We build belt-driven machine axes and need a complete AC servo motor on its own bracket, ready to bolt to the machine base. The drive cabinets, cables and pulleys already exist.

1. Quantity: 300 a year.
2. Torque: 38 Nm continuous at standstill and 150 Nm peak, up to 2,000 rpm, in both directions, in air of 0 to 40 °C.
3. Belt: 2,000 N level sideways pull. The pulleys take a QD taper bushing, size SF. Bearing life at least 20,000 h.
4. The motor must come off its bracket at this face: four M12 screws on a 215 mm circle, 130 j6 pilot, keyed shaft end 32 k6 by 60 mm.
5. Machine base: shaft 156 mm above it. Four M12 bolts, 356 mm apart across the shaft and 320 mm along it, the front pair 180 mm behind the motor's mounting face. At least 45 mm of sideways belt adjustment by an M12 tensioning screw, square within 0.2°.
6. Room: 500 mm wide, 800 mm long, 350 mm high. Mass up to 120 kg, with a lifting point on the motor.
7. Supply: 300 V DC link, 56 A continuous, 260 A pulse. 24 V DC and 115 V AC are available.
8. Signals: commutation signals from the drive's 15 V supply, speed at 3 V per 1,000 rpm, a 5 V incremental position signal and an over-temperature contact. The cables end in a size 28 MS power plug and M23 signal plugs of 12 and 17 poles.
9. With the supply off, a stopped, level axis must be held with at least 12 Nm.
10. Motor body IP65, against dust and oil mist.
11. Speed and position sensors must be replaceable with the motor on its bracket.

The maker is an electric-motor firm with winding, machining, grinding, sheet-metal, welding, painting and test shops. It buys castings, forgings, extrusions, mouldings, stampings, circuit boards and standard parts.

# The design

**What the belt and the drive ask for**

1. *Loads.* The belt pulls 2,000 N at the middle of the bushing's barrel, 50.5 mm in front of the mounting face. The bearings sit 22.5 and 439.5 mm behind that face. The front one carries 2,000 × 490 / 417 = 2,350 N and the rear one about 350 N.

2. *Heat.* At 56 A the hot winding (0.16 ohm) loses 56² × 0.16 = 500 W. This decides the layout more than the torque does.

**Getting 500 W out of a sealed body**

3. *Still air loses.* The housing has about 0.40 m² of outside surface, grooves included. At 12 W/m²K it would run 104 K above the air, or 144 °C in a 40 °C shop, leaving out the flange. An aluminium housing would then lose 170 × 11e-6 × 124 = 0.23 mm of its grip on the stator, which is more than the least fit. Blowing air through the motor would break IP65. So a separate 115 V fan blows along the outside, at full flow even when the shaft stands.

4. *Keeping the air on the ribs.* A 200 mm hood slides on from the rear and overlaps the housing by 115 mm. Its roof is slotted to pass the power box and signal sockets. Behind the housing this slot would leave about 3,800 mm² open, against 5,400 mm² along the ribs. A closing plate on the feedback cover shuts it. I estimate 205 m³/h along the ribs, which warms by 7 K; this is to be tested. The hood is in two parts: a sleeve that stays on the motor, and the blower behind it. In one piece it would have to slide 265 mm to clear the feedback cover, and the 800 mm room leaves 80 mm. The joint lies 514 mm behind the mounting face and the cover ends at 584, so the blower is free after 70 mm. Four M4 screws hold it on two straps inside the sleeve. A gap of 0.3 mm all round the joint would leak about 220 mm².

**Torque from ferrite**

5. *Magnets.* Rare-earth magnets would shorten the motor, but the 800 mm limit does not need it. With a 114 mm bore and 270 mm of iron, 38 Nm asks for 38 / (2π × 0.057² × 0.27) = 6.9 kPa of shear in the air gap, which ferrite gives. Ferrite resists demagnetising least when cold. At 260 A and 0 °C I estimate 310 kA/m on the magnets' edges against a knee of 330.

6. *Rotor.* Two rows of six magnets stand on steel rings of 82 mm. The rows are 5° apart, half a slot pitch, against cogging. At 2,000 rpm a magnet pulls outwards with 0.44 × 0.0485 × 209² = 930 N. Glue and a 0.4 mm glass band hold it. The air gap over the band is 0.6 mm.

7. *Winding.* 36 slots hold 18 coils of 7 turns, or 42 turns a phase. Nine 1.2 mm strands make 10.2 mm², so 56 A is 5.5 A/mm². The constant is 0.76 Nm/A cold, so 56 A gives 42.6 Nm. Ferrite loses 0.2 % per K: 38 Nm needs magnets below about 74 °C, and their temperature is still to be worked out. At 2,000 rpm the constant gives 0.76 × 209 = 159 V. 260 A adds 42 V in the hot winding, which leaves 99 of the 300 V for its inductance, not yet worked out. 150 Nm needs at least 197 A, and more with saturation; 260 A is there.

8. *Stator in housing.* The stack is 0.21 to 0.37 mm larger than its bore and is shrunk in at 170 °C, without pins. With housing and stack at 100 °C, 0.06 mm of the least fit remains.

**Shaft, bearings and brake**

9. *Bearings.* A located 6308 takes the belt. With a 41 kN rating it lasts (41,000 / 2,350)³ = 5,300 million turns, or 44,000 h at 2,000 rpm. The rear 6306 floats against a wave washer.

10. *Shaft.* C45. The weakest section is the inner end of the keyway in the 32 mm end. There the belt bends it with 2,000 × 43 / 2,650 = 32 MPa, and peak torque adds 150,000 / 5,860 = 26 MPa of shear. Notches are left out: fatigue there, and at the 32 mm end's shoulder, drawn without a radius, is to be worked out before release.

11. *Brake in front.* At the floating rear bearing, an 80 K rise would shift shaft against housing by 417 × 11e-6 × 80 = 0.37 mm, more than the brake's whole 0.3 mm gap. So a 14 Nm permanent-magnet brake sits on the front bearing's cap and reaches into the winding head.

**Signals that survive a sensor change**

12. A brushless tachometer and a board with three Hall latches share one carrier, which turns 10° each way to trim the commutation. Dowels in the shaft line up magnets and tachometer rotor, so a replaced rotor returns to its angle. The encoder runs on a bellows coupling and hangs in rubber bushes on three posts.

**A bracket that must stay off the running speed**

13. *Gussets.* The sideways belt pull runs parallel to the 16 mm face plate, which is stiff that way. Nodding is the problem. Alone, the plate gives 210,000 × 116,700 / 144 = 170 kNm/rad. With about 5 kg m² of motor behind it, it would ring near 29 Hz, and 2,000 rpm is 33 Hz. So two 10 mm gussets, 244 mm apart, run back 544 mm along the foot. The frequency with them is to be tested.

14. *Foot.* Four slots of 62 by 13 mm give 50 mm of travel. The belt loads the worst bolt with about 1.2 kN of sideways grip, which needs at least 8 kN of clamping at a friction of 0.15.

**How each family is made at 300 a year**

- Housing: 6063 extrusion, 125 m a year from one die; bored, milled and drilled.
- Shields and feedback cover: sand-cast A356, which suits their pockets and ribs and needs draft.
- Power box and lid: investment-cast A356, for small rooms and a sloping joint.
- Stator sheets: 162,000 a year, so a progressive die pays.
- Shaft, rings, end plates, cap, carrier and posts: turned; bearing seats ground.
- Bracket: laser-cut S235, welded, face plate bored, plate and lug tapped, then painted.
- Hood: laser-cut aluminium, folded and welded. Small plates and gaskets: laser-cut.
- Bought: magnets, bearings, brake, tachometer, encoder, coupling, fan, sockets, bushing, seals and fasteners.

**Leads**

- Three 10 mm² phase leads rise behind the rear winding head, through a bushed hole, to the power socket on the box. The earth has its own M6 screw in the housing.
- The brake's lead lies in a groove in the back of the stack. A 155 °C switch sits on the rear winding head.
- Each signal socket has its own pole count, so the plugs cannot be swapped. No cable crosses a moving joint.

**Order of assembly**

1. Stack, wind and impregnate the stator; shrink it in from the rear.
2. Build the rotor, then add brake, cap and bearings.
3. Fit the rear shield, guide the rotor in from the front, plug in the brake and close the front shield.
4. Fit the carrier, tachometer and Hall board, trim the timing, then fit the encoder.
5. Fit the feedback cover, closing plate, signal sockets and power box.
6. Slide on the sleeve and then the blower, fit the two lifting eyes, bolt the motor to the bracket, and fit key and bushing.

For service the blower's four side screws come out. It slides back 75 mm and is lifted away, while the sleeve stays. Two of the cover's own screws then jack the cover off its O-ring. The sleeve's roof slot is open to the rear, so the cover's sockets can leave it. After 120 mm the cover is past the encoder, and the sensors lie open. Only the tachometer's set screw stays 38 mm inside the sleeve; it is turned from the rear with an angled key.

**Check against the brief**

1. 300 a year: met by the processes above.
2. 38 Nm, 150 Nm and 2,000 rpm: not shown until magnet temperature and inductance are worked out; temperature rise and peak torque to be tested.
3. Belt: rating life met, 44,000 h at the front bearing; the life of its grease to be tested. SF bushing fitted.
4. Motor face: met, four M12 on 215 mm, pilot 130 j6, keyed end 32 k6 by 60 mm.
5. Base: height, bolt pattern and 50 mm of travel met; M12 lug fitted. Squareness missed at the limits: 1 mm of slot play over 356 mm is 0.16°, but an M12 screw may measure 11.7 mm, and 1.3 mm is 0.21°. The slots must be 12.9 mm wide at most.
6. Room: met, 440 by 720 by 312 mm, and 490 mm wide over the whole belt travel. Mass: met, about 100 kg (the parts add up to 103, of which the bracket is 38). Two M8 lifting eyes fitted, 83 mm to each side of the axis. From one alone the motor would hang tilted by about 43° and could roll onto a hand as it leaves the bench. Both stand 242 mm behind the mounting face, over the centre of gravity, so it hangs level from two equal slings, with the blower on and the bushing off. The slings must stand within 45° of upright. On its bracket and with the bushing on, the unit has its centre of gravity about 26 mm in front of the eyes and 120 mm below them. It then hangs about 12° nose down, so hands must stay clear of the foot as it is set down.
7. Supply: 24 V and 115 V met; 300 V and 56 A open, as in 2; the 260 A pulse on cold magnets to be tested.
8. Signals and plugs: met, with 15 V Hall latches, 3 V per 1,000 rpm, 5 V encoder, 155 °C contact, size 28 and M23 sockets; the pin layouts are to be asked of the buyer.
9. Holding: 14 Nm rated against 12; the torque left beside the hot winding head isn't shown and must come from the brake's maker.
10. IP65: to be tested. The blower stands outside the sealed body.
11. Sensor change: met, on the bracket and within the 800 mm room. The blower needs 70 of the 80 mm free behind it. The cover, drawn back past the encoder, ends 584 + 120 = 704 mm behind the mounting face, and the room ends at 731. Both then leave upwards or sideways, behind the gussets.

**Trade-offs I accept**

- The brake only parks. It does not hold 38 Nm, and a hanging load needs its own brake.
- The magnets' margin at 0 °C and the stator's grip when hot are both small and stay open: work out the field on the edges and the housing's temperature before release, and test them first.
- The mounting screws lie 12.5 mm from the housing's walls and are turned by hand with a long bit.
- The gaskets under sockets and lid have no hard stop, so their squeeze depends on even tightening; a tightening torque must still be set.
- The bracket is over a third of the mass.

design.py (build123d, millimetres) builds the pieces and their assembly, and ends with product, the parts list, where each made piece names the folder of its shop programs. Its other words: bodies: what moves as one, the first standing still; joins: how the copies of a body hold; joints: a tree, each at 0 in the pose drawn; cables: drawn only; order: each copy with the way it comes from, and how far; show: about six seconds of the product at work; stands: false if it is held, hung or bolted down; mounted: what a wall, door or bench holds; yearly: how many are made in a year; spec: the ratings, loads, sizes and flows of such a product; drives: what moves each axis; tolerances: datums, sizes and fits that matter, by piece. Part 1 of 3:

FILE: design.py
"""Permanent-magnet AC servo motor, frame 112 D, with brake, tachometer, encoder and axial blower, on a welded belt-drive bracket.

The motor's pieces are drawn along Z, which runs from the mounting face to the rear, with Y up; X then points to the left, seen from the shaft.
A name that ends in _AT is a distance behind the mounting face.
"""

from functools import cache
from math import cos, radians, sin, sqrt, tan

from build123d import *


# ---------------------------------------------------------------- shop standards
PITCH = {2.5: 0.45, 3: 0.5, 4: 0.7, 5: 0.8, 6: 1, 8: 1.25, 10: 1.5, 12: 1.75}
TAP_DRILL = {2.5: 2.05, 3: 2.5, 4: 3.3, 5: 4.2, 6: 5, 8: 6.8, 10: 8.5, 12: 10.2}
CLEAR = {2.5: 2.9, 3: 3.4, 4: 4.5, 5: 5.5, 8: 9, 12: 14}
COUNTERBORE = {4: 8, 5: 10, 8: 15}
DRILL_POINT = 140
LEAD = 0.5  # lead-in chamfer of seats and spigots
EDGE_BREAK = 0.3  # small chamfers; on the free cut edges of bracket and shroud it is milled but not drawn, and small pieces are tumbled
SPIGOT_PLAY, SHIELD_PLAY, SLIP_PLAY = 0.05, 0.1, 0.02  # off the spigot's or the shaft's diameter
PLACE_PLAY = 0.4  # across the recesses and dowel holes that only hold a piece in place until it is fastened
DOWEL_D, DOWEL_L, DOWEL_PROUD, DOWEL_HOLE, DOWEL_ROOM = 3, 8, 3.5, 5.5, 4.5  # ISO 2338, under the power box, its lid and the closing plate
BEARING_FIT = 0.01  # k5, on the shaft's diameter
K5_30, K5_40, K6_32, J6_130 = (0.002, 0.011), (0.002, 0.013), (0.002, 0.018), (-0.011, 0.014)  # ISO 286: lower and upper limit, from the nominal size
DRAFT, CAST_R = 1.5, 3  # sand castings
GASKET_T, GASKET_GAP = 1.5, 1.2  # nitrile sheet, free and squeezed by a fifth
CORD, GROOVE_DEPTH, GROOVE_W = 2.5, 2, 3  # O-rings, squeezed by a fifth
WASHER = {3: (3.2, 9, 0.8), 4: (4.3, 9, 0.8), 12: (13, 24, 2.5)}  # ISO 7089, and ISO 7093 for M3: bore, outside, thickness
SERRATED = {4: (4.3, 7, 0.5), 6: (6.4, 10, 0.7)}  # they lock the screw and bite through to bare metal
TERMINAL_T = 1  # ring terminals
SEALING_RING, SHIM = (5.2, 9, 1), (48.2, 60, 0.5)  # DIN 7603 A and DIN 988

# ---------------------------------------------------------------- bracket
AXIS_Z = 156
PLATE_LEFT, PLATE_RIGHT, PLATE_H, PLATE_T, PLATE_R = -162, 180, 256, 16, 20
PLATE_BORE = 130.06  # F7 for the motor's pilot
PLATE_EDGE_R, PLATE_SINK = 2, 14
GUSSET_X, GUSSET_T, GUSSET_FLAT, GUSSET_SLOPE = 122, 10, 52, 17.3
BRACKET_L = 544  # behind the face plate
FOOT_T, FOOT_RIGHT, FOOT_EAR = 12, 196, 15
FOOT_HALF, FOOT_FLARE = 220, (50, 150)  # it widens behind the face plate
FOOT_WINDOW = (200, 440, 30)  # width, length, corner radius
FOOT_SLOT, FOOT_SLOT_X, FOOT_SLOT_Y = (62, 13), 178, (180, 500)  # on M12 bolts: 50 of travel for the belt, square within 0.2 degrees
LUG_X, LUG_T, LUG_L, LUG_H = 177, 12, 50, 49
JACK_M = 12  # for the machine's tensioning screw

# ---------------------------------------------------------------- mounting face: IEC 72 flange F215, pilot 130 j6, shaft end 32 k6 x 60
FLANGE, FLANGE_T, FLANGE_CORNER_D, FLANGE_R = 192, 16, 250, 6
PILOT_D, PILOT_H = 130, 4
MOUNT_M, MOUNT_PITCH = 12, 152
END_D, END_L, END_M, END_THREAD, END_SINK = 32, 60, 10, 22, 13
KEY, KEY_AT, KEY_DEPTH = (10, 8, 45), -30, 5  # DIN 6885 A: width, height, length
SHAFT_ANGLE = -14  # where the keyway stands

# ---------------------------------------------------------------- housing
HOUSING, HOUSING_ARM, HOUSING_L = 190, 127, 418
HOUSING_AT = FLANGE_T
RECESS_R = 10  # the wall under the recesses' corners carries the shrink fit of the stack
RIB_R = 0.8
GROOVE, GROOVE_FIRST, GROOVE_PITCH = 5, 39, 9
GROOVE_DEPTHS = (4, 8, 10)
SIDE_GROOVE_DEPTHS = (4, 5, 5)
RAW_BORE, SEAT_D, SPIGOT_L = 168, 170, 8
TIE_M, TIE_PITCH, TIE_THREAD = 8, (111, 152), 21  # the shields' screws
EYE_M, EYE_X, EYE_AT, EYE_THREAD = 8, 83, 242, 15  # one on each side, over the motor's centre of gravity
RATING, RATING_AT, RATING_T = (40, 76), 74, 0.6
RIVET_D, RIVET_L, RIVET_PITCH, RIVET_HOLE = 2.5, 5, 70, 6

# ---------------------------------------------------------------- stator
STACK_AT, STACK_L, STATOR_BORE = 94, 270, 114
STACK_FIT, SHEET_LIMITS = 0.25, (0, 0.12)  # the sheet is drawn at its lower limit; shrunk into an H7 bore at 170 C, it stays tight until the thermal switch opens
SHEET_T = 0.5  # electrical steel M400-50A, insulated by a phosphate skin
SHEETS = round(STACK_L / SHEET_T)
SLOTS, SLOT_MOUTH, TOOTH_W, TOOTH_TIP, SLOT_NECK, SLOT_FLOOR = 36, 2.6, 3, 58.2, 59.3, 78  # the slots' corners are drawn sharp
BACK_GROOVE = (4, 3)  # it takes the brake's lead, and clocks the stack on the shrinking mandrel: width, depth
WEDGE_R, COIL_PLAY, COIL_R = 59.5, 0.1, 2
HEAD_INNER, HEAD_OUTER, HEAD_L, HEAD_R = 58, 81, 35, 6  # copper fills 43 % of slots and heads
HEAD_MID, FRONT_HEAD_AT, REAR_HEAD_AT = (HEAD_INNER + HEAD_OUTER) / 2, STACK_AT - HEAD_L, STACK_AT + STACK_L + HEAD_L
THERMAL, THERMAL_ANGLE = (7, 3.5), 150
LINK, LINK_NOSE, LINK_GRIP, LINK_BARB = (10, 7, 12), (7.4, 4.4, 7), 6, 0.6  # the brake's connector: socket, and the plug's nose, grip and catch
LINK_SEAT = 2  # the tool that shapes the front head presses a seat for the socket, so deep

# ---------------------------------------------------------------- rotor
POLES, RINGS, SKEW = 6, 2, 5  # the two rows of magnets stand half a slot apart, against cogging
RING_L = STACK_L / RINGS
RING_D, RING_BORE, RING_FIT = 82, 52, 0.05
ROTOR_D, MAGNET_GAP, GLUE, BAND_T = 112, 6.2, 0.05, 0.4  # 260 A puts 270 kA/m on the magnets, and 310 on their edges; the knee is at 330 at 0 C
END_PLATE_T, END_LUG = 8, (6, 3)
END_BORE = RING_BORE - 0.04  # the aluminium plates are 0.09 tight, of which 0.04 is left 80 K hotter
HUB_AT, COLLAR_D = 80, 58
COLLAR_AT = HUB_AT + SHIM[2]
ROTOR_AT, ROTOR_END = STACK_AT - END_PLATE_T, STACK_AT + STACK_L + END_PLATE_T
PIN_D, PIN_L, PIN_PROUD, PIN_HOLE, PIN_NOTCH = 4, 8, 2.5, 7, 4.1  # three dowels in line clock both end plates, and so the poles, to the tachometer

# ---------------------------------------------------------------- bearings, seal and brake
FRONT_BEARING, FRONT_BEARING_AT = (40, 90, 23), 11  # 6308: bore, outside, width
REAR_BEARING, REAR_BEARING_AT = (30, 72, 19), 430  # 6306
SEAL_D, SEAL_W, SEAL_SHOULDER_D, SEAL_SHOULDER_T, RELIEF_D = 52, 7, 46, 1.5, 80
CIRCLIP_D, HUB_CIRCLIP_D, CIRCLIP_T, CIRCLIP_GROOVE = 37.5, 45.5, 1.75, 1.85  # DIN 471
WAVE_D, WAVE_BORE, WAVE_T, WAVE_H, WAVE_PRELOAD = 71, 61, 0.6, 3, 0.2
FRONT_HUB_D, FRONT_WEB, SPIGOT_BORE = 118, 11, 152
CAP_AT = FRONT_BEARING_AT + FRONT_BEARING[2]
CAP_D, CAP_SPIGOT, CAP_T, CAP_PILOT, CAP_BORE, CAP_RELIEF, CAP_NIP = 118, 3, 10, 2, 52, 1.5, 0.2
CAP_M, CAP_PCD, CAP_SINK = 5, 105, 8
BRAKE_AT = CAP_AT + CAP_T
BRAKE_D, BRAKE_BORE, BRAKE_L, BRAKE_GAP = 100, 66, 26, 0.3
BRAKE_M, BRAKE_PCD, BRAKE_SINK = 4, 76, 6
HUB_SEAT_D, HUB_FIT, HUB_D, HUB_L = 48, 0.02, 64, 24
HUB_CLIP_AT = HUB_AT - HUB_L - SHIM[2]  # the shims that give the brake's gap are picked by the measured parts, before the hub is pressed on
HUB_KEY, HUB_KEY_AT, HUB_KEY_DEPTH = (8, 7, 18), 67, 4  # DIN 6885 A, h9; it bears on its flanks, in keyways of 8 N9 (shaft) and 8 JS9 (hub)
TIE_SINK = 8.5

# ---------------------------------------------------------------- rear shield
REAR_AT = HOUSING_AT + HOUSING_L
REAR_D, REAR_T, REAR_HUB_D, REAR_WEB, REAR_BORE = 186, 22, 88, 21, 58
REAR_EARS, REAR_POST_X, REAR_POST_Y, REAR_POST_W = (140, 172), 65, 12, 10  # the shroud's posts: two on top, and one on each side above the gussets
REAR_POST_LEAD = 1  # lead-in for the shroud, which slides on from the rear
REAR_RIBS, REAR_RIB_T, REAR_RIB_TOP = 6, 6, 5
BOSS_D, BOSS_H, RECESS_D, RECESS_DEPTH = 140, 8, 80, 3
REAR_SHOULDER_D, TACHO_SHOULDER_D = 38, 28

# ---------------------------------------------------------------- feedback
CARRIER_AT = REAR_AT + REAR_T + BOSS_H
CARRIER_D, CARRIER_L, CARRIER_FLANGE_D, CARRIER_FLANGE_T, CARRIER_BORE, CARRIER_SHOULDER = 87, 24, 105, 4, 66, 7
CARRIER_M, CARRIER_PCD, CARRIER_ANGLE, TIMING = 4, 97, 90, 10  # the timing is set by turning the carrier this far each way
TACHO_D, TACHO_BORE, TACHO_IRON, TACHO_HEAD = 70, 43, 10, 4
TACHO_M, TACHO_SCREW_L, TACHO_NOTCH, TACHO_SCREW_Z = 4, 10, 2, CARRIER_SHOULDER + TACHO_IRON / 2  # a set screw in the stator's notch clocks it to the Hall board
TACHO_AT, TACHO_L, TACHO_SEAT_D, TACHO_ROTOR_D, TACHO_HUB_L, TACHO_RECESS = CARRIER_AT + 3, 20, 16, 42, 13, 28
NUT_M, NUT_PITCH, NUT_THREAD, NUT_RELIEF = 12, 1, 10.5, (10.4, 2)  # a thin nut clamps the tachometer's rotor
BOARD_AT = CARRIER_AT + CARRIER_L
BOARD_T, BOARD_BORE, BOARD_M, BOARD_PCD, BOARD_ANGLE, BOARD_THREAD, BOARD_HOLE = 1.6, 26, 3, 78, 30, 8, 3.2
BOARD_D, BOARD_RIM = 84, 1.5  # a rim on the carrier centres the board
BOARD_LEAD, BOARD_LEAD_D = (-30, -8), 4  # the tachometer's lead comes through here
HALL_R, HALL_STEP, SIGNAL_HEADER, TACHO_HEADER = 18, 40, (0, 35), (-30, 7)
STUB_D, STUB_END, STUB_CENTRE = 10, 506, 4
COUPLING_D, COUPLING_L, COUPLING_HUB, COUPLING_GAP = 22, 28, 9, 4
COUPLING_AT = STUB_END + (COUPLING_GAP - COUPLING_L) / 2
ENCODER_D, ENCODER_L, ENCODER_PILOT, ENCODER_SHAFT_L, ENCODER_M, ENCODER_PCD = 58, 36, (36, 10), 20, 3, 48  # clamping flange 58: shaft 10 x 20 beyond the pilot
ENCODER_AT = STUB_END + COUPLING_GAP + ENCODER_SHAFT_L + ENCODER_PILOT[1]
# the encoder's shock mount: three piloted posts centre its plate in thin rubber bushes; it sags 0.01, and rings at 150 Hz across and 380 Hz in twist
MOUNT_T, MOUNT_D, MOUNT_ARM, MOUNT_BORE = 3, 64, 12, ENCODER_PILOT[0] + 0.03
MOUNT_AT = ENCODER_AT - MOUNT_T
BUFFER_M, BUFFER_BORE, BUFFER_D, BUFFER_FLANGE, BUFFER_FLANGE_T, BUFFER_SQUEEZE = 3, 5, 8, 11, 2, 0.3
POST_M, POST_PCD, POST_ANGLE, POST_AF, POST_THREAD = 4, 117, 30, 10, 8.5
POST_PILOT, POST_SEAT, POST_STUD, POST_RELIEF = (6, 1.5), 2, 9, (3, 1.2)
POST_L, POST_NECK = MOUNT_AT - BUFFER_FLANGE_T + BUFFER_SQUEEZE - CARRIER_AT, MOUNT_T + 2 * (BUFFER_FLANGE_T - BUFFER_SQUEEZE)
ENCODER_OUTLET = 14
COVER_AT = REAR_AT + REAR_T
COVER_D, COVER_WALL, COVER_L, COVER_SHOULDER = 146, 5, 128, 92
COVER_FLANGE_D, COVER_FLANGE_T, COVER_EAR_R, COVER_SPOT = 149, 10, 8, 1.5
COVER_M, COVER_PCD, COVER_THREAD = 5, 163, 13.5
PAD_W, PAD_L, PAD_Y = 68, 46, 95  # the plugs' nuts stand clear above the shroud
PAD_ROOM, PAD_ROOF = (56, 25), 12
SIGNAL_X, SIGNAL_AT, SIGNAL_FLANGE, SIGNAL_FLANGE_T, SIGNAL_HOLE = 17, COVER_AT + 28, 26, 3, 20  # M23 flange socket
SIGNAL_M, SIGNAL_PITCH, SIGNAL_THREAD, SIGNAL_GASKET = 2.5, 19.8, 7, SIGNAL_FLANGE + 1

# ---------------------------------------------------------------- power box: x to the right, y to the rear, z up from its underside
BOX_AT = 396
BOX_SEAT, BOX_SEAT_AT = HOUSING / 2 - 0.5, 359  # the box stands metal to metal on a milled flat of the housing
BOX_BASE, BOX_BASE_T, BOX_BASE_R, BOX_EDGE_R = (80, 72), 9, 6, 2.5
BOX_LEFT, BOX_NECK, BOX_FLANGE, BOX_FACE, BOX_W, BOX_H, BOX_WAIST, BOX_R = -22, 24, 29, 35, 52, 61, 2, 2
JOINT_X, JOINT_Z = -7, 44.5  # middle of the lid's joint, which slopes at 45 degrees
RIM_H, RIM_PROUD = 9, 1.5
BOX_M, BOX_PITCH, BOX_THREAD, BOX_SPOT = 4, (54, 61), 9, 1
BOX_DOWELS = ((-32.5, -12), (32.5, -12))  # off the middle, so that the box goes on one way only
ROOM_X, ROOM, ROOM_H = 1, (38, 44), 29  # the leads bend in it at three diameters
WELL_X, WELL, WELL_R, PASSAGE_D = -7.5, (19, 31), 4, 33
GASKET_INSET, GASKET_LAND, GASKET_ROOM = 2, 6, 0.5  # the box's gasket lies in a recess round the room
LEAD_WAY, LEAD_DRILL = (-5, 9), 24  # the leads' way from the stator, behind its head
LEAD_BUSH = (22, 10, 29, 1)  # bore, length, flange and its thickness
EARTH_M, EARTH_SPOT = 6, (-3, -13)  # in the housing itself, under the box
LID_L, LID_W, LID_LAND, LID_R, LID_POCKET = 37, 54, 2, 8, (26, 26, 11)
LID_M, LID_PITCH, LID_SEAT, LID_THREAD = 4, 41, 7, 10
LID_DOWELS = ((-8, -LID_PITCH / 2), (8, LID_PITCH / 2))  # they keep lid and gasket from sliding off the slope
SOCKET_Z, SOCKET_FLANGE, SOCKET_FLANGE_T, SOCKET_D, SOCKET_L = 35.5, 50.8, 3.2, 44.45, 22  # MS3452, shell size 28
SOCKET_FIXING, SOCKET_RIDGES, SOCKET_RIDGE = 3.7, 11, 25.4 / 18  # its holes, and its 1 3/4-18 thread, drawn as shallow rings
SOCKET_M, SOCKET_PITCH, SOCKET_THREAD, SOCKET_HOLE, SOCKET_BACK, SOCKET_PIN_R = 3, 39.7, 9, 41.5, 16, 9

# ---------------------------------------------------------------- blower
SLEEVE_AT, SLEEVE_L = 319, 195  # the shroud's front part stays on the motor, so that the blower is clear of the feedback cover after 70
SHROUD_AT, SHROUD_L, SHROUD, SHROUD_BEVEL, SHROUD_T, SHROUD_R = SLEEVE_AT + SLEEVE_L, 135, 200, 23, 2, 2
STRAP, STRAP_SCREW = (80, 30, 5), (30, 7.5)  # two straps in the sleeve carry the blower; the screws' places are from the axis' height and from the joint
LIP_X, LIP_L, LIP_H = 60, 90, 12  # the lips hang into the housing's outer grooves
BAYS = ((62, LIP_L, 94), (44, 94, 110), (57, 110, 137), (32, 137, SLEEVE_L))  # the opening round box and sockets: half width, from, to
SHROUD_M, SHROUD_SCREW_AT, SHROUD_THREAD = 4, REAR_AT + 7, 10
# a plate on the cover's pad closes that opening from below, behind the housing, so that the air must pass the ribs
CLOSING_T, CLOSING_GAP, CLOSING_LAP, CLOSING_R = 2.5, 0.5, 6, 3  # the gap lies between it and the housing's end; it laps under the roof
CLOSING_PLAY = 1  # beside the shroud's lips, which slide past it, and round the sockets' gaskets
CLOSING_M, CLOSING_THREAD, CLOSING_SCREW_AT, CLOSING_SCREW_X, CLOSING_DOWEL_X = 4, 9, COVER_AT + 7, 16, 27
BACK_AT, BACK_T, BACK_PLAY, FAN_RECESS = 643, 3, 0.2, 1  # a recess in the back centres the fan
BACK_EARTH = (74, 70)
FAN_D, FAN_L, FAN_BORE, FAN_M, FAN_PCD, FAN_HUB, FAN_BLADES = 172, 51, 146, 4, 162, 60, 5
FAN_AT, FAN_STRUTS = BACK_AT + FAN_RECESS - FAN_L, (2, 6)  # its front face, and from where to where the struts lie behind it
FAN_EARTH_ANGLE = 28  # the earth screw on the fan's frame
GUARD_WIRE, GUARD_PITCH, GUARD_RINGS = 2, 8, 9
PLUG_X, PLUG_AT, PLUG_FLANGE, PLUG_FLANGE_T, PLUG_BODY, PLUG_HOLE = 54, 583, (27, 38), 2.5, (24, 22, 10), 18
PLUG_M, PLUG_SCREWS = 3, ((-8, 15), (8, -15))
LABEL, LABEL_X, LABEL_AT = (24, 57), -50, 560

# ---------------------------------------------------------------- QD bushing, size SF
BUSH_D, BUSH_T, BUSH_BARREL, BUSH_L, BUSH_TAPER, BUSH_PCD, BUSH_PLAY = 117.5, 14, 79.4, 51, 1 / 16, 98.4, 0.03
BUSH_AT = -PLATE_T - 2

LOW = (Align.CENTER, Align.CENTER, Align.MIN)
HIGH = (Align.CENTER, Align.CENTER, Align.MAX)


# ================================================================ sketches and tools that several pieces share
def polar(radius, angle):
    return radius * cos(radians(angle)), radius * sin(radians(angle))


def circle_of(pcd, count, start=0):
    return [polar(pcd / 2, start + 360 * k / count) for k in range(count)]


def corners(across, high=None):
    return [(sx * across / 2, sy * (high or across) / 2) for sx, sy in ((1, 1), (-1, 1), (-1, -1), (1, -1))]


def up(z):
    return Plane.XY.offset(z)


def down(z):
    return Plane((0, 0, z), x_dir=(1, 0, 0), z_dir=(0, 0, -1))


def top(y):
    """A face that looks up, on a piece that lies along Z: its own x is X, its own y is -Z."""
    return Plane((0, y, 0), x_dir=(1, 0, 0), z_dir=(0, 1, 0))


def outline(points, plane=Plane.XY):
    """A closed outline; a point's third number rounds that corner."""
    with BuildSketch(plane) as sketch:
        Polygon(*[p[:2] for p in points], align=None)
        for x, y, radius in (p for p in points if len(p) == 3):
            fillet(sketch.vertices().sort_by_distance((x, y, 0))[0], radius)
    return sketch.sketch


def section(points):
    """Half the section of a round piece, as (radius, z)."""
    return outline(points, Plane.XZ)


def ring(bore, outside, length, edge=0, start=0):
    """Half the section of a plain ring, its four edges broken."""
    a, b, end = bore / 2, outside / 2, start + length
    if not edge:
        return section([(a, start), (b, start), (b, end), (a, end)])
    return section([(a + edge, start), (b - edge, start), (b, start + edge), (b, end - edge), (b - edge, end), (a + edge, end), (a, end - edge), (a, start + edge)])


def seal_groove(diameter, middle):
    return ring(diameter - 2 * GROOVE_DEPTH, diameter + 1, GROOVE_W, start=middle - GROOVE_W / 2)


def core_depth(m, thread):
    return thread + 2 * PITCH[m]


@cache
def tapped(m, thread):
    """A blind tapped hole, from z = 0 down, with the tap drill's run-on and point."""
    core, deep = TAP_DRILL[m] / 2, core_depth(m, thread)
    with BuildPart() as hole:
        revolve(section([(0, 0), (m / 2, 0), (m / 2, -thread), (core, -thread), (core, -deep), (0, -deep - core / tan(radians(DRILL_POINT / 2)))]), Axis.Z)
    return hole.part


def dowel_seat():
    """A blind reamed hole, from z = 0 down, into which a dowel is pressed."""
    with BuildPart() as hole:
        Cylinder(DOWEL_D / 2, DOWEL_HOLE, align=HIGH)
    return hole.part


def dowel_room():
    """The blind hole, with its lead-in, that goes over a dowel."""
    radius = (DOWEL_D + PLACE_PLAY) / 2
    with BuildPart() as hole:
        revolve(section([(0, 0), (radius + EDGE_BREAK, 0), (radius, -EDGE_BREAK), (radius, -DOWEL_ROOM), (0, -DOWEL_ROOM)]), Axis.Z)
    return hole.part


# ================================================================ bracket
def make_face_plate():
    """The motor's axis is the origin; z = 0 is the motor's side."""
    low, high = -AXIS_Z, PLATE_H - AXIS_Z
    with BuildPart() as plate:
        extrude(outline([(PLATE_LEFT, low), (PLATE_RIGHT, low), (PLATE_RIGHT, high, PLATE_R), (PLATE_LEFT, high, PLATE_R)]), PLATE_T)
        Hole(PLATE_BORE / 2)
        chamfer(plate.edges().filter_by(GeomType.CIRCLE).filter_by(lambda e: e.radius > PLATE_R + 1).sort_by(Axis.Z)[0], 1)
        fillet(plate.faces().sort_by(Axis.Z)[-1].outer_wire().edges(), PLATE_EDGE_R)
        with Locations(up(PLATE_T)), Locations(*corners(MOUNT_PITCH)):
            CounterSinkHole(MOUNT_M / 2, PLATE_SINK / 2, counter_sink_angle=90)
    return plate.part


GUSSET_H = PLATE_H - FOOT_T
GUSSET_TAIL = GUSSET_H - (BRACKET_L - GUSSET_FLAT) * tan(radians(GUSSET_SLOPE))


def make_gusset():
    with BuildPart() as gusset:
        extrude(outline([(0, 0), (BRACKET_L, 0), (BRACKET_L, GUSSET_TAIL, GUSSET_T), (GUSSET_FLAT, GUSSET_H, GUSSET_T), (0, GUSSET_H)]), GUSSET_T)
    return gusset.part


def make_foot():
    """y = 0 butts on the face plate; an ear reaches past the plate's right edge."""
    with BuildPart() as foot:
        extrude(outline([(PLATE_LEFT, 0), (PLATE_RIGHT + 0.5, 0), (PLATE_RIGHT + 0.5, -FOOT_EAR, 1.5), (FOOT_RIGHT, 1, 3), (FOOT_RIGHT, FOOT_FLARE[0], PLATE_R),
                         (FOOT_HALF, FOOT_FLARE[1], PLATE_R), (FOOT_HALF, BRACKET_L, PLATE_R), (-FOOT_HALF, BRACKET_L, PLATE_R), (-FOOT_HALF, FOOT_FLARE[1], PLATE_R)]), FOOT_T)
        with BuildSketch():
            with Locations((0, BRACKET_L / 2)):
                RectangleRounded(*FOOT_WINDOW)
            with Locations(*[(side * FOOT_SLOT_X, y) for side in (1, -1) for y in FOOT_SLOT_Y]):
                SlotOverall(*FOOT_SLOT)
        extrude(amount=FOOT_T, mode=Mode.SUBTRACT)
    return foot.part


def make_jack_lug():
    with BuildPart() as lug:
        extrude(outline([(0, 0), (LUG_L, 0), (LUG_L, LUG_H, 6), (0, LUG_H)]), LUG_T)
        with Locations((LUG_L / 2, LUG_H / 2)):
            Hole(JACK_M / 2)
    return lug.part


# ================================================================ housing and shields
@cache
def housing_profile():
    """The extruded section: a cross with three cooling grooves on each side of each flat."""
    with BuildSketch() as profile:
        Rectangle(HOUSING, HOUSING_ARM)
        Rectangle(HOUSING_ARM, HOUSING)
        fillet(profile.vertices().filter_by(lambda v: abs(abs(v.X) - abs(v.Y)) < 1), RECESS_R)
        for start, depths in ((90, GROOVE_DEPTHS), (0, SIDE_GROOVE_DEPTHS)):
            for k, depth in enumerate(depths):
                with PolarLocations(HOUSING / 2, 2, start), GridLocations(0, 2 * (GROOVE_FIRST + k * GROOVE_PITCH), 1, 2):
                    SlotOverall(2 * depth, GROOVE, mode=Mode.SUBTRACT)
        fillet(profile.vertices().filter_by(lambda v: max(abs(v.X), abs(v.Y)) > HOUSING / 2 - 0.01), RIB_R)
        Circle(RAW_BORE / 2, mode=Mode.SUBTRACT)
    return profile.sketch


# the two bores, each from its own end, with 20 degree lead-ins for the O-rings
HOUSING_FRONT_BORE = [(SEAT_D / 2 + 0.55, 0), (SEAT_D / 2, 1.5), (SEAT_D / 2, SPIGOT_L + 2), (RAW_BORE / 2 - 1, SPIGOT_L + 2)]
HOUSING_REAR_BORE = [(SEAT_D / 2 + 0.55, HOUSING_L), (SEAT_D / 2, HOUSING_L - 1.5), (SEAT_D / 2, STACK_AT - HOUSING_AT), (RAW_BORE / 2 - 1, STACK_AT - HOUSING_AT)]
RIVETS_AT = (RATING_AT - RIVET_PITCH / 2, RATING_AT + RIVET_PITCH / 2)
UNDER_BOX = Plane((0, BOX_SEAT, BOX_AT - HOUSING_AT), x_dir=(-1, 0, 0), z_dir=(0, 1, 0))  # the power box's own x and y, on the housing


def make_housing():
    with BuildPart() as housing:
        extrude(housing_profile(), HOUSING_L)
        for bore in (HOUSING_FRONT_BORE, HOUSING_REAR_BORE):
            revolve(section([*bore, (0, bore[-1][1]), (0, bore[0][1])]), Axis.Z, mode=Mode.SUBTRACT)
        with Locations(down(0), up(HOUSING_L)), Locations(*corners(*TIE_PITCH)):
            add(tapped(TIE_M, TIE_THREAD), mode=Mode.SUBTRACT)
        with Locations((0, BOX_SEAT, BOX_SEAT_AT - HOUSING_AT)):
            Box(2 * GROOVE_FIRST, 1, HOUSING_L, align=(Align.CENTER, Align.MIN, Align.MIN), mode=Mode.SUBTRACT)
        with Locations(UNDER_BOX):
            with Locations(LEAD_WAY):
                Hole(LEAD_DRILL / 2, 20)
            with Locations(EARTH_SPOT):
                Hole(EARTH_M / 2, 20)
            with Locations(*corners(*BOX_PITCH)):
                add(tapped(BOX_M, BOX_THREAD), mode=Mode.SUBTRACT)
            with Locations(*BOX_DOWELS):
                add(dowel_seat(), mode=Mode.SUBTRACT)
        with Locations(top(HOUSING / 2)), Locations(*[(0, HOUSING_AT - at) for at in RIVETS_AT]):
            Hole(RIVET_D / 2, RIVET_HOLE)
        with Locations(top(HOUSING_ARM / 2)), Locations(*[(side * EYE_X, HOUSING_AT - EYE_AT) for side in (1, -1)]):
            add(tapped(EYE_M, EYE_THREAD), mode=Mode.SUBTRACT)
    return housing.part


def flange_outline():
    cut = sqrt(FLANGE_CORNER_D**2 - FLANGE**2) / 2
    a = FLANGE / 2
    return outline([(x, y, FLANGE_R) for x, y in ((a, cut), (cut, a), (-cut, a), (-a, cut), (-a, -cut), (-cut, -a), (cut, -a), (a, -cut))])


def front_pocket():
    """The cast hollow between the bearing hub and the spigot."""
    lean, high = tan(radians(2)), CAP_AT + 12
    hub, rim = FRONT_HUB_D / 2, SPIGOT_BORE / 2
    return section([(hub, high), (hub + (high - FRONT_WEB) * lean, FRONT_WEB, CAST_R), (rim, FRONT_WEB, CAST_R), (rim + (high - FRONT_WEB) * lean, high)])


SPIGOT_R = (SEAT_D - SHIELD_PLAY) / 2
FRONT_HUB_END = CAP_AT + CAP_SPIGOT - CAP_NIP
FRONT_PILOT = [(PILOT_D / 2 - 1, -PILOT_H), (PILOT_D / 2, 1 - PILOT_H), (PILOT_D / 2, 0)]
FRONT_SPIGOT = [(SPIGOT_R - LEAD, FLANGE_T + SPIGOT_L), (SPIGOT_R, FLANGE_T + SPIGOT_L - LEAD), (SPIGOT_R, FLANGE_T)]
FRONT_SEAL_BORE = [(SEAL_D / 2 + LEAD, -PILOT_H), (SEAL_D / 2, 1.5 - PILOT_H), (SEAL_D / 2, SEAL_W), (SEAL_SHOULDER_D / 2, SEAL_W)]
FRONT_BEARING_BORE = [(FRONT_BEARING[1] / 2 + 1, FRONT_HUB_END), (FRONT_BEARING[1] / 2, FRONT_HUB_END - 1), (FRONT_BEARING[1] / 2, FRONT_BEARING_AT), (RELIEF_D / 2, FRONT_BEARING_AT),
                      (RELIEF_D / 2, SEAL_W + SEAL_SHOULDER_T), (SEAL_SHOULDER_D / 2, SEAL_W + SEAL_SHOULDER_T)]
FRONT_RING_AT, REAR_RING_AT, COVER_RING_AT = FLANGE_T + SPIGOT_L / 2, REAR_AT - SPIGOT_L / 2, COVER_AT + BOSS_H / 2


def make_front_shield():
    between = (FRONT_HUB_D + SPIGOT_BORE) / 4
    with BuildPart() as shield:
        extrude(flange_outline(), FLANGE_T, taper=DRAFT)
        revolve(section([(0, -PILOT_H), *FRONT_PILOT, *FRONT_SPIGOT[::-1], (between, FLANGE_T + SPIGOT_L), (between, FRONT_HUB_END), (0, FRONT_HUB_END)]), Axis.Z)
        revolve(front_pocket(), Axis.Z, mode=Mode.SUBTRACT)
        revolve(section([(0, -PILOT_H), *FRONT_SEAL_BORE, *FRONT_BEARING_BORE[::-1], (0, FRONT_HUB_END)]), Axis.Z, mode=Mode.SUBTRACT)
        revolve(seal_groove(SEAT_D, FRONT_RING_AT), Axis.Z, mode=Mode.SUBTRACT)
        with Locations(down(0)):
            with Locations(*corners(MOUNT_PITCH)):
                Hole(CLEAR[MOUNT_M] / 2)
            with Locations(*corners(*TIE_PITCH)):
                CounterBoreHole(CLEAR[TIE_M] / 2, COUNTERBORE[TIE_M] / 2, TIE_SINK)
        with Locations(down(-PILOT_H)), Locations(*circle_of(CAP_PCD, 4)):
            CounterBoreHole(CLEAR[CAP_M] / 2, COUNTERBORE[CAP_M] / 2, CAP_SINK)
    return shield.part


def rear_outline(stock=0):
    """At the back face: a disc with four ears, and four posts for the shroud."""
    reach = SHROUD / 2 - SHROUD_T + stock
    with BuildSketch(down(REAR_T)) as sketch:
        Circle(REAR_D / 2)
        Rectangle(*REAR_EARS)
        with GridLocations(2 * REAR_POST_X, 0, 2, 1):
            Rectangle(REAR_POST_W, reach, align=(Align.CENTER, Align.MAX))
        with Locations((0, -REAR_POST_Y)):
            Rectangle(2 * reach, REAR_POST_W)
        fillet(sketch.vertices(), 2)
    return sketch.sketch


def rear_pocket():
    """The cast hollow between the bearing hub and the rim, less its ribs."""
    lean, low = tan(radians(2)), -SPIGOT_L - 6
    hub, rim = REAR_HUB_D / 2, SPIGOT_BORE / 2
    with BuildPart() as pocket:
        revolve(section([(hub, low), (hub + (REAR_WEB - low) * lean, REAR_WEB, CAST_R), (rim - 13, REAR_WEB, CAST_R), (rim, REAR_WEB - 13, CAST_R), (rim + (REAR_WEB - 13 - low) * lean, low)]), Axis.Z)
        half, root = REAR_RIB_T / 2, REAR_RIB_T / 2 + (REAR_T - REAR_RIB_TOP) * lean
        for k in range(REAR_RIBS // 2):
            across = Plane.YZ.rotated((0, 0, k * 360 / REAR_RIBS))
            extrude(outline([(-half, REAR_RIB_TOP, 2), (half, REAR_RIB_TOP, 2), (root, REAR_T), (-root, REAR_T)], across), REAR_D / 2, both=True, mode=Mode.SUBTRACT)
    return pocket.part


BOSS_R, BOSS_TOP, REAR_HUB_END = (BOSS_D - SPIGOT_PLAY) / 2, REAR_T + BOSS_H, REAR_BEARING_AT - REAR_AT - 1
WAVE_AT = REAR_BEARING_AT + REAR_BEARING[2]
REAR_SPIGOT = [(SPIGOT_R - LEAD, -SPIGOT_L), (SPIGOT_R, LEAD - SPIGOT_L), (SPIGOT_R, 0)]
REAR_BOSS = [(BOSS_R - LEAD, BOSS_TOP), (BOSS_R, BOSS_TOP - LEAD), (BOSS_R, REAR_T)]
REAR_BEARING_BORE = [(REAR_BEARING[1] / 2 + 1, REAR_HUB_END), (REAR_BEARING[1] / 2, REAR_HUB_END + 1), (REAR_BEARING[1] / 2, WAVE_AT + WAVE_H - REAR_AT), (REAR_BORE / 2, WAVE_AT + WAVE_H - REAR_AT)]
REAR_RECESS = [(RECESS_D / 2 + LEAD, BOSS_TOP), (RECESS_D / 2, BOSS_TOP - LEAD), (RECESS_D / 2, BOSS_TOP - RECESS_DEPTH), (REAR_BORE / 2, BOSS_TOP - RECESS_DEPTH)]
REAR_SIDE_STOCK = 2  # on the posts, milled off


def make_rear_shield():
    between = (REAR_HUB_D + SPIGOT_BORE) / 4
    with BuildPart() as within_shroud:
        Box(SHROUD - 2 * SHROUD_T, SHROUD - 2 * SHROUD_T, REAR_T, align=LOW)
        chamfer(within_shroud.edges().group_by(Axis.Z)[-1], REAR_POST_LEAD)
    with BuildPart() as shield:
        extrude(rear_outline(REAR_SIDE_STOCK), REAR_T, taper=DRAFT)
        add(within_shroud.part, mode=Mode.INTERSECT)
        revolve(section([(0, REAR_HUB_END), (between, REAR_HUB_END), (between, -SPIGOT_L), *REAR_SPIGOT, *REAR_BOSS[::-1], (0, BOSS_TOP)]), Axis.Z)
        add(rear_pocket(), mode=Mode.SUBTRACT)
        revolve(section([(0, REAR_HUB_END), *REAR_BEARING_BORE, *REAR_RECESS[::-1], (0, BOSS_TOP)]), Axis.Z, mode=Mode.SUBTRACT)
        revolve(seal_groove(SEAT_D, REAR_RING_AT - REAR_AT), Axis.Z, mode=Mode.SUBTRACT)
        revolve(seal_groove(BOSS_D, COVER_RING_AT - REAR_AT), Axis.Z, mode=Mode.SUBTRACT)
        with Locations(up(REAR_T)):
            with Locations(*corners(*TIE_PITCH)):
                Hole(CLEAR[TIE_M] / 2)
            with Locations(*circle_of(COVER_PCD, 4, 45)):
                add(tapped(COVER_M, COVER_THREAD), mode=Mode.SUBTRACT)
        with Locations(up(BOSS_TOP)):
            with Locations(*circle_of(CARRIER_PCD, 3, CARRIER_ANGLE)):
                Hole(CARRIER_M / 2)
            with Locations(*circle_of(POST_PCD, 3, POST_ANGLE)):
                CounterBoreHole(POST_M / 2, POST_PILOT[0] / 2, POST_SEAT)
        with Locations(*shroud_seats(SHROUD / 2 - SHROUD_T, SHROUD_SCREW_AT - REAR_AT)):
            add(tapped(SHROUD_M, SHROUD_THREAD), mode=Mode.SUBTRACT)
    return shield.part


def shroud_seats(y, z):
    return [Rot(0, 0, turn) * top(y).location * Pos(x, -z) for turn, x in ((0, REAR_POST_X), (0, -REAR_POST_X), (-90, -REAR_POST_Y), (90, REAR_POST_Y))]


CAP_SPIGOT_R, CAP_PILOT_R = (FRONT_BEARING[1] - SPIGOT_PLAY) / 2, (BRAKE_BORE - SPIGOT_PLAY) / 2
CAP_FRONT = [(CAP_SPIGOT_R - LEAD, 0), (CAP_SPIGOT_R, LEAD), (CAP_SPIGOT_R, CAP_SPIGOT), (CAP_D / 2 - LEAD, CAP_SPIGOT), (CAP_D / 2, CAP_SPIGOT + LEAD)]
CAP_BACK = [(CAP_PILOT_R - LEAD, CAP_T + CAP_PILOT), (CAP_PILOT_R, CAP_T + CAP_PILOT - LEAD), (CAP_PILOT_R, CAP_T), (CAP_D / 2 - LEAD, CAP_T), (CAP_D / 2, CAP_T - LEAD)]
CAP_INSIDE = [(RELIEF_D / 2, 0), (RELIEF_D / 2, CAP_RELIEF), (CAP_BORE / 2, CAP_RELIEF), (CAP_BORE / 2, CAP_T + CAP_PILOT)]


def make_bearing_cap():
    """Clamps the front bearing's outer ring, and carries the brake on its back."""
    with BuildPart() as cap:
        revolve(section([*CAP_FRONT, *CAP_BACK[::-1], *CAP_INSIDE[::-1]]), Axis.Z)
        with Locations(down(0)):
            with Locations(*circle_of(CAP_PCD, 4)):
                Hole(CAP_M / 2)
            with Locations(*circle_of(BRAKE_PCD, 4, 45)):
                CounterBoreHole(CLEAR[BRAKE_M] / 2, COUNTERBORE[BRAKE_M] / 2, BRAKE_SINK)
    return cap.part


def make_rating_plate():
    with BuildPart() as plate:
        with BuildSketch():
            RectangleRounded(*RATING, 1)
            with GridLocations(0, RIVET_PITCH, 1, 2):
                Circle(RIVET_D / 2 + 0.1, mode=Mode.SUBTRACT)
        extrude(amount=RATING_T)
    return plate.part


# ================================================================ stator
def slot_side(radius):
    """Half the slot's width: the teeth have parallel flanks."""
    half = radians(180 / SLOTS)
    return radius * tan(half) - TOOTH_W / 2 / cos(half)


SLOT_HALF = [(STATOR_BORE / 2 - 1.5, SLOT_MOUTH / 2), (TOOTH_TIP, SLOT_MOUTH / 2), (SLOT_NECK, slot_side(SLOT_NECK)), (SLOT_FLOOR, slot_side(SLOT_FLOOR))]
SLOT = [(x, -y) for x, y in SLOT_HALF] + SLOT_HALF[::-1]
GROOVE_FLOOR = SEAT_D / 2 - BACK_GROOVE[1]  # over a tooth


def make_lamination():
    with BuildPart() as sheet:
        with BuildSketch():
            Circle((SEAT_D + STACK_FIT) / 2)
            Circle(STATOR_BORE / 2, mode=Mode.SUBTRACT)
            with PolarLocations(0, SLOTS, 180 / SLOTS):
                add(outline(SLOT), mode=Mode.SUBTRACT)
            with Locations((0, GROOVE_FLOOR)):
                Rectangle(BACK_GROOVE[0], SEAT_D / 2, align=(Align.CENTER, Align.MIN), mode=Mode.SUBTRACT)
        extrude(amount=SHEET_T)
    return sheet.part


def make_winding():
    """18 coils of 7 turns of 9 strands, in star, with their slot liners and wedges, and two laced heads."""
    floor = SLOT_FLOOR - COIL_PLAY
    near, far = slot_side(WEDGE_R) - COIL_PLAY, slot_side(floor) - COIL_PLAY
    with BuildPart() as winding:
        with BuildSketch():
            with PolarLocations(0, SLOTS, 180 / SLOTS):
                add(outline([(WEDGE_R, -near), (floor, -far, COIL_R), (floor, far, COIL_R), (WEDGE_R, near)]))
        extrude(amount=STACK_L)
        for root, tip in ((0, -HEAD_L), (STACK_L, STACK_L + HEAD_L)):
            revolve(section([(HEAD_INNER, root), (HEAD_OUTER, root), (HEAD_OUTER, tip, HEAD_R), (HEAD_INNER, tip, HEAD_R)]), Axis.Z)
        with BuildSketch(up(LINK_SEAT - HEAD_L)) as seat:
            with Locations((0, HEAD_MID)):
                Rectangle(LINK[0] + PLACE_PLAY, LINK[1] + PLACE_PLAY)
        extrude(seat.sketch, -LINK_SEAT, taper=-10, mode=Mode.SUBTRACT)
    return winding.part


def make_thermal_switch():
    with BuildPart() as switch:
        Cylinder(THERMAL[0] / 2, THERMAL[1], align=LOW)
        fillet(switch.edges().sort_by(Axis.Z)[-1], 1)
    return switch.part


def link_nose(play=0):
    """The section of the plug's nose; one bevelled corner keys it."""
    a, b = LINK_NOSE[0] / 2 + play, LINK_NOSE[1] / 2 + play
    return outline([(-a, -b), (a - 1.5, -b), (a, 1.5 - b), (a, b), (-a, b)], up(LINK[2]))


def make_brake_socket():
    """It is laced into its seat in the front winding head; a ramp on its side takes the plug's latch."""
    side, catch = LINK[1] / 2, LINK[2] - 4
    with BuildPart() as socket:
        Box(*LINK, align=LOW)
        extrude(link_nose(0.1), LINK_NOSE[2] + 0.5, dir=(0, 0, -1), mode=Mode.SUBTRACT)
        extrude(outline([(side, catch), (side + LINK_BARB, catch), (side, catch + 2)], Plane.YZ), 2, both=True)
    return socket.part


def make_brake_plug():
    """It is drawn as it sits on the socket."""
    side, hook, end = LINK[1] / 2, LINK[2] - 4.1, LINK[2] + LINK_GRIP
    arm = side + LINK_BARB + 0.1
    with BuildPart() as plug:
        with Locations(up(LINK[2])):
            Box(*LINK[:2], LINK_GRIP, align=LOW)
        extrude(link_nose(), LINK_NOSE[2], dir=(0, 0, -1))
        extrude(outline([(side, end), (side, end - 1.5), (arm, end - 1.5), (arm, hook), (side + 0.1, hook), (arm, hook - 2), (arm + 0.8, hook - 2), (arm + 0.8, end)], Plane.YZ), 2, both=True)
    return plug.part


# ================================================================ rotor
def shaft_step(diameter, end, shoulder):
    """One diameter of the shaft, from its chamfered end to the next shoulder."""
    return [(diameter / 2 - LEAD, end), (diameter / 2, end + (1.5 if shoulder > end else -1.5)), (diameter / 2, shoulder)]


REAR_SEAT_END, TACHO_END = WAVE_AT + 2, TACHO_AT + TACHO_HUB_L - 0.5
NUT_END = TACHO_END + NUT_THREAD
SHAFT_FRONT = [*shaft_step(END_D + BEARING_FIT, -END_L, 0), *shaft_step(FRONT_BEARING[0] + BEARING_FIT, 0, CAP_AT), *shaft_step(HUB_SEAT_D + HUB_FIT, CAP_AT, COLLAR_AT),
               (COLLAR_D / 2, COLLAR_AT)]
SHAFT_REAR = [*shaft_step(STUB_D, STUB_END, NUT_END), (NUT_RELIEF[0] / 2, NUT_END), (NUT_M / 2, NUT_END - NUT_PITCH), (NUT_M / 2, TACHO_END),
              *shaft_step(TACHO_SEAT_D - SLIP_PLAY, TACHO_END, TACHO_AT), *shaft_step(TACHO_SHOULDER_D, TACHO_AT, REAR_SEAT_END),
              *shaft_step(REAR_BEARING[0] + BEARING_FIT, REAR_SEAT_END, REAR_BEARING_AT), *shaft_step(REAR_SHOULDER_D, REAR_BEARING_AT, ROTOR_END + 2),
              *shaft_step(RING_BORE + RING_FIT, ROTOR_END + 2, ROTOR_AT), (COLLAR_D / 2, ROTOR_AT)]
CLIP_GROOVES = ((FRONT_BEARING[0], CIRCLIP_D, FRONT_BEARING_AT), (HUB_SEAT_D, HUB_CIRCLIP_D, HUB_CLIP_AT))
KEYWAYS = ((END_D, KEY, KEY_AT, KEY_DEPTH), (HUB_SEAT_D, HUB_KEY, HUB_KEY_AT, HUB_KEY_DEPTH))
ROTOR_PINS = ((RING_BORE, ROTOR_AT + END_PLATE_T / 2), (RING_BORE, ROTOR_END - END_PLATE_T / 2), (TACHO_SEAT_D, TACHO_AT + PIN_D))  # seat, place


def key_seat(diameter, at, depth):
    return Plane((diameter / 2 - depth, 0, at), x_dir=(0, 0, 1), z_dir=(1, 0, 0))

def make_shaft():
    with BuildPart() as shaft:
        revolve(section([(0, -END_L), *SHAFT_FRONT, *SHAFT_REAR[::-1], (0, STUB_END)]), Axis.Z)
        for diameter, floor, at in CLIP_GROOVES:
            revolve(ring(floor, diameter + 1, CIRCLIP_GROOVE, start=at - CIRCLIP_GROOVE), Axis.Z, mode=Mode.SUBTRACT)
        for diameter, (wide, high, long), at, depth in KEYWAYS:
            with BuildSketch(key_seat(diameter, at, depth)):
                SlotOverall(long, wide)
            extrude(amount=high, mode=Mode.SUBTRACT)
        revolve(ring(NUT_RELIEF[0], NUT_M + 1, NUT_RELIEF[1], start=TACHO_END), Axis.Z, mode=Mode.SUBTRACT)
        with Locations(*[key_seat(diameter, at, 0) for diameter, at in ROTOR_PINS]):
            Hole(PIN_D / 2, PIN_HOLE)
        with Locations(down(-END_L)):
            add(tapped(END_M, END_THREAD), mode=Mode.SUBTRACT)
        # 60 degree centres, for turning and grinding
        for plane, mouth in ((down(-END_L), END_SINK), (up(STUB_END), STUB_CENTRE)):
            with Locations(plane):
                Cone(0, mouth / 2, mouth / 2 / tan(radians(30)), align=HIGH, mode=Mode.SUBTRACT)
    return shaft.part


def make_rotor_ring():
    with BuildPart() as core:
        revolve(ring(RING_BORE, RING_D, RING_L, LEAD), Axis.Z)
    return core.part


def make_magnet():
    """One ferrite arc; the gaps between the poles have parallel sides."""
    with BuildPart() as magnet:
        revolve(ring(RING_D + 2 * GLUE, ROTOR_D, RING_L), Axis.Z, 360 / POLES)
        with PolarLocations(0, POLES):
            Box(ROTOR_D, MAGNET_GAP, RING_L, align=(Align.MIN, Align.CENTER, Align.MIN), mode=Mode.SUBTRACT)
    return magnet.part


END_LUG_BORE = RING_D + 1


def pin_notch():
    """In the end plate's bore, half the skew from a lug: the plate that is turned over then stands the whole skew from the other."""
    with BuildSketch() as notch:
        with PolarLocations(RING_BORE / 2 - PIN_PROUD, 1, SKEW / 2):
            SlotCenterToCenter(4 * PIN_PROUD, PIN_NOTCH)
    return notch.sketch


def make_rotor_end_plate():
    """Its lugs stand between the magnets: they set the poles, and keep them from creeping round."""
    with BuildPart() as plate:
        revolve(section([(END_BORE / 2 + LEAD, 0), (ROTOR_D / 2 - LEAD, 0), (ROTOR_D / 2, LEAD), (ROTOR_D / 2, END_PLATE_T), (END_BORE / 2 + LEAD, END_PLATE_T),
                         (END_BORE / 2, END_PLATE_T - LEAD), (END_BORE / 2, LEAD)]), Axis.Z)
        with BuildSketch(up(END_PLATE_T)):
            with PolarLocations(ROTOR_D / 2, POLES):
                Rectangle(ROTOR_D / 2, END_LUG[0])
            Circle(ROTOR_D / 2, mode=Mode.INTERSECT)
            Circle(END_LUG_BORE / 2, mode=Mode.SUBTRACT)
        extrude(amount=END_LUG[1])
        extrude(pin_notch(), END_PLATE_T, mode=Mode.SUBTRACT)
    return plate.part


def make_rotor_band():
    with BuildPart() as band:
        revolve(ring(ROTOR_D, ROTOR_D + 2 * BAND_T, ROTOR_END - ROTOR_AT - 2, start=1), Axis.Z)
    return band.part


def make_key(wide, high, long):
    with BuildPart() as key:
        with BuildSketch():
            SlotOverall(long, wide)
        extrude(amount=high)
        chamfer(key.edges().filter_by(Plane.XY), 0.3)
    return key.part


def make_bushing():
    """The flange's back is z = 0; the keyway lies on +X and the slit on -X."""
    bore, small = (END_D + BUSH_PLAY) / 2, (BUSH_BARREL - (BUSH_L - BUSH_T) * BUSH_TAPER) / 2
    with BuildPart() as bushing:
        revolve(section([(bore + LEAD, 0), (BUSH_D / 2 - LEAD, 0), (BUSH_D / 2, -LEAD), (BUSH_D / 2, LEAD - BUSH_T), (BUSH_D / 2 - LEAD, -BUSH_T), (BUSH_BARREL / 2, -BUSH_T),
                         (small, LEAD - BUSH_L), (small - LEAD, -BUSH_L), (bore + LEAD, -BUSH_L), (bore, LEAD - BUSH_L), (bore, -LEAD)]), Axis.Z)
        Box(END_D / 2 + 4.5, KEY[0] + 0.04, BUSH_L, align=(Align.MIN, Align.CENTER, Align.MAX), mode=Mode.SUBTRACT)
        Box(BUSH_D / 2 + 1, 1, BUSH_L, align=(Align.MAX, Align.CENTER, Align.MAX), mode=Mode.SUBTRACT)
        with Locations(down(-BUSH_T)):
            with PolarLocations(BUSH_PCD / 2, 3, 270):
                Hole(11 / 2)
            with PolarLocations(BUSH_PCD / 2, 3, 90):  # 3/8-16 UNC, for jacking the pulley off
                CounterSinkHole(9.5 / 2, 10.5 / 2, counter_sink_angle=90)
        with Locations(key_seat(BUSH_D, -BUSH_T / 2, 0)):  # set screw on the key
            Hole(8 / 2, BUSH_D / 2)
    return bushing.part


# ================================================================ bearings, seals and brake
def ball_track(bore, outside, width, play=0):
    with BuildSketch(Plane.XZ) as ball:
        with Locations(((bore + outside) / 4, width / 2)):
            Circle(0.15 * (outside - bore) + play)
    return ball.sketch


def make_inner_ring(bore, outside, width):
    with BuildPart() as inner:
        revolve(ring(bore, bore + 0.32 * (outside - bore), width, 1), Axis.Z)
        revolve(ball_track(bore, outside, width, 0.05), Axis.Z, mode=Mode.SUBTRACT)
    return inner.part


def make_outer_ring(bore, outside, width):
    """With the balls and the two seals, which lie a little below its faces."""
    lip, land, rim = (bore + 0.32 * (outside - bore)) / 2 + 0.05, (bore + 0.74 * (outside - bore)) / 2, outside / 2
    with BuildPart() as outer:
        revolve(section([(lip, 1), (land, 1), (land, 0), (rim - 1, 0), (rim, 1), (rim, width - 1), (rim - 1, width), (land, width), (land, width - 1), (lip, width - 1)]), Axis.Z)
        revolve(ball_track(bore, outside, width), Axis.Z)
    return outer.part


def make_shaft_seal():
    lip, rim = FRONT_BEARING[0] / 2 - 0.25, SEAL_D / 2 + 0.1
    with BuildPart() as seal:
        revolve(section([(lip + 1, 0), (rim, 0), (rim, SEAL_W - LEAD), (rim - LEAD, SEAL_W), (rim - 1.6, SEAL_W), (rim - 1.6, 1.6), (lip + 2.2, 1.6), (lip + 2.2, 6), (lip + 1, 6), (lip, 5), (lip + 1, 2.5)]), Axis.Z)
    return seal.part


def make_circlip(groove):
    with BuildPart() as clip:
        with BuildSketch():
            with Locations((1, 0)):
                Circle(groove / 2 + 3.4)
            with Locations((-groove / 2 - 2, 0)):
                RectangleRounded(8, 14, 2)
            Circle(groove / 2, mode=Mode.SUBTRACT)
            Rectangle(groove, 3, align=(Align.MAX, Align.CENTER), mode=Mode.SUBTRACT)
            with Locations((-groove / 2 - 2.8, 0)), GridLocations(0, 8.5, 1, 2):
                Circle(1.25, mode=Mode.SUBTRACT)
        extrude(amount=CIRCLIP_T)
    return clip.part


def make_wave_washer():
    """It is 4.5 high when free, and is drawn at its working height, a little into the bearing"""
    wave, rise = (WAVE_D + WAVE_BORE) / 4, (WAVE_H + WAVE_PRELOAD - WAVE_T) / 2
    line = [(k * wave / 8, rise * (1 + cos(radians(45 * k))) - WAVE_PRELOAD) for k in range(-12, 13)]
    with BuildPart() as washer:
        with BuildSketch(Plane.XZ):
            with BuildLine():
                under, over = Spline(*line), Spline(*[(x, z + WAVE_T) for x, z in line])
                Line(under @ 0, over @ 0)
                Line(under @ 1, over @ 1)
            make_face()
        extrude(amount=WAVE_D, both=True)
        revolve(ring(WAVE_BORE, WAVE_D, WAVE_H + 2, start=-1), Axis.Z, mode=Mode.INTERSECT)
    return washer.part


def make_o_ring(bore):
    with BuildPart() as o_ring:
        Torus((bore + CORD) / 2, CORD / 2)
    return o_ring.part


def make_brake_body():
    """Ring magnet, release coil and the two poles."""
    with BuildPart() as body:
        revolve(ring(BRAKE_BORE, BRAKE_D, BRAKE_L, LEAD), Axis.Z)
        revolve(ring(BRAKE_BORE + 10, BRAKE_D - 10, 1, start=BRAKE_L - 1), Axis.Z, mode=Mode.SUBTRACT)
        with Locations(down(0)), Locations(*circle_of(BRAKE_PCD, 4, 45)):
            Hole(BRAKE_M / 2, 8)
    return body.part


def make_brake_armature():
    """Hub, leaf spring and armature; z = 0 is the side toward the shaft's collar."""
    face, bore = BRAKE_AT + BRAKE_L + BRAKE_GAP - HUB_AT, HUB_SEAT_D / 2
    with BuildPart() as armature:
        revolve(section([(bore + 1, 0), (HUB_D / 2, 0), (BRAKE_D / 2 - 4, -2), (BRAKE_D / 2 - 4, face + 4), (BRAKE_D / 2, face + 4), (BRAKE_D / 2, face), (HUB_D / 2, face), (HUB_D / 2, -HUB_L),
                         (bore, -HUB_L), (bore, -1)]), Axis.Z)
        Box(bore + HUB_KEY[1] - HUB_KEY_DEPTH + 0.3, HUB_KEY[0], HUB_L, align=(Align.MIN, Align.CENTER, Align.MAX), mode=Mode.SUBTRACT)
    return armature.part


# ================================================================ feedback
CARRIER_PILOT_R, CARRIER_PILOT_L = (RECESS_D - SPIGOT_PLAY) / 2, RECESS_DEPTH - LEAD
CARRIER_FRONT = [(CARRIER_PILOT_R - LEAD, -CARRIER_PILOT_L), (CARRIER_PILOT_R, LEAD - CARRIER_PILOT_L), (CARRIER_PILOT_R, 0), (CARRIER_FLANGE_D / 2 - LEAD, 0), (CARRIER_FLANGE_D / 2, LEAD)]
CARRIER_TOP, BOARD_SEAT_R = CARRIER_L + BOARD_RIM, (BOARD_D + PLACE_PLAY) / 2
CARRIER_BACK = [(CARRIER_D / 2 - EDGE_BREAK, CARRIER_TOP), (CARRIER_D / 2, CARRIER_TOP - EDGE_BREAK), (CARRIER_D / 2, CARRIER_FLANGE_T), (CARRIER_FLANGE_D / 2, CARRIER_FLANGE_T)]
CARRIER_INSIDE = [(BOARD_SEAT_R + LEAD, CARRIER_TOP), (BOARD_SEAT_R, CARRIER_TOP - LEAD), (BOARD_SEAT_R, CARRIER_L), (TACHO_D / 2 + LEAD, CARRIER_L), (TACHO_D / 2, CARRIER_L - LEAD),
                  (TACHO_D / 2, CARRIER_SHOULDER), (CARRIER_BORE / 2, CARRIER_SHOULDER), (CARRIER_BORE / 2, -CARRIER_PILOT_L)]


def make_tacho_carrier():
    with BuildPart() as carrier:
        revolve(section([*CARRIER_FRONT, *CARRIER_BACK[::-1], *CARRIER_INSIDE]), Axis.Z)
        with BuildSketch():
            with PolarLocations(0, 3, CARRIER_ANGLE):
                SlotArc(Edge.make_circle(CARRIER_PCD / 2, start_angle=-TIMING, end_angle=TIMING), CLEAR[CARRIER_M])
        extrude(amount=CARRIER_FLANGE_T, dir=(0, 0, 1), mode=Mode.SUBTRACT)
        with Locations(up(CARRIER_L)), Locations(*circle_of(BOARD_PCD, 3, BOARD_ANGLE)):
            add(tapped(BOARD_M, BOARD_THREAD), mode=Mode.SUBTRACT)
        with Locations(key_seat(CARRIER_D, TACHO_SCREW_Z, 0)):
            Hole(TACHO_M / 2, CARRIER_D / 4)
    return carrier.part
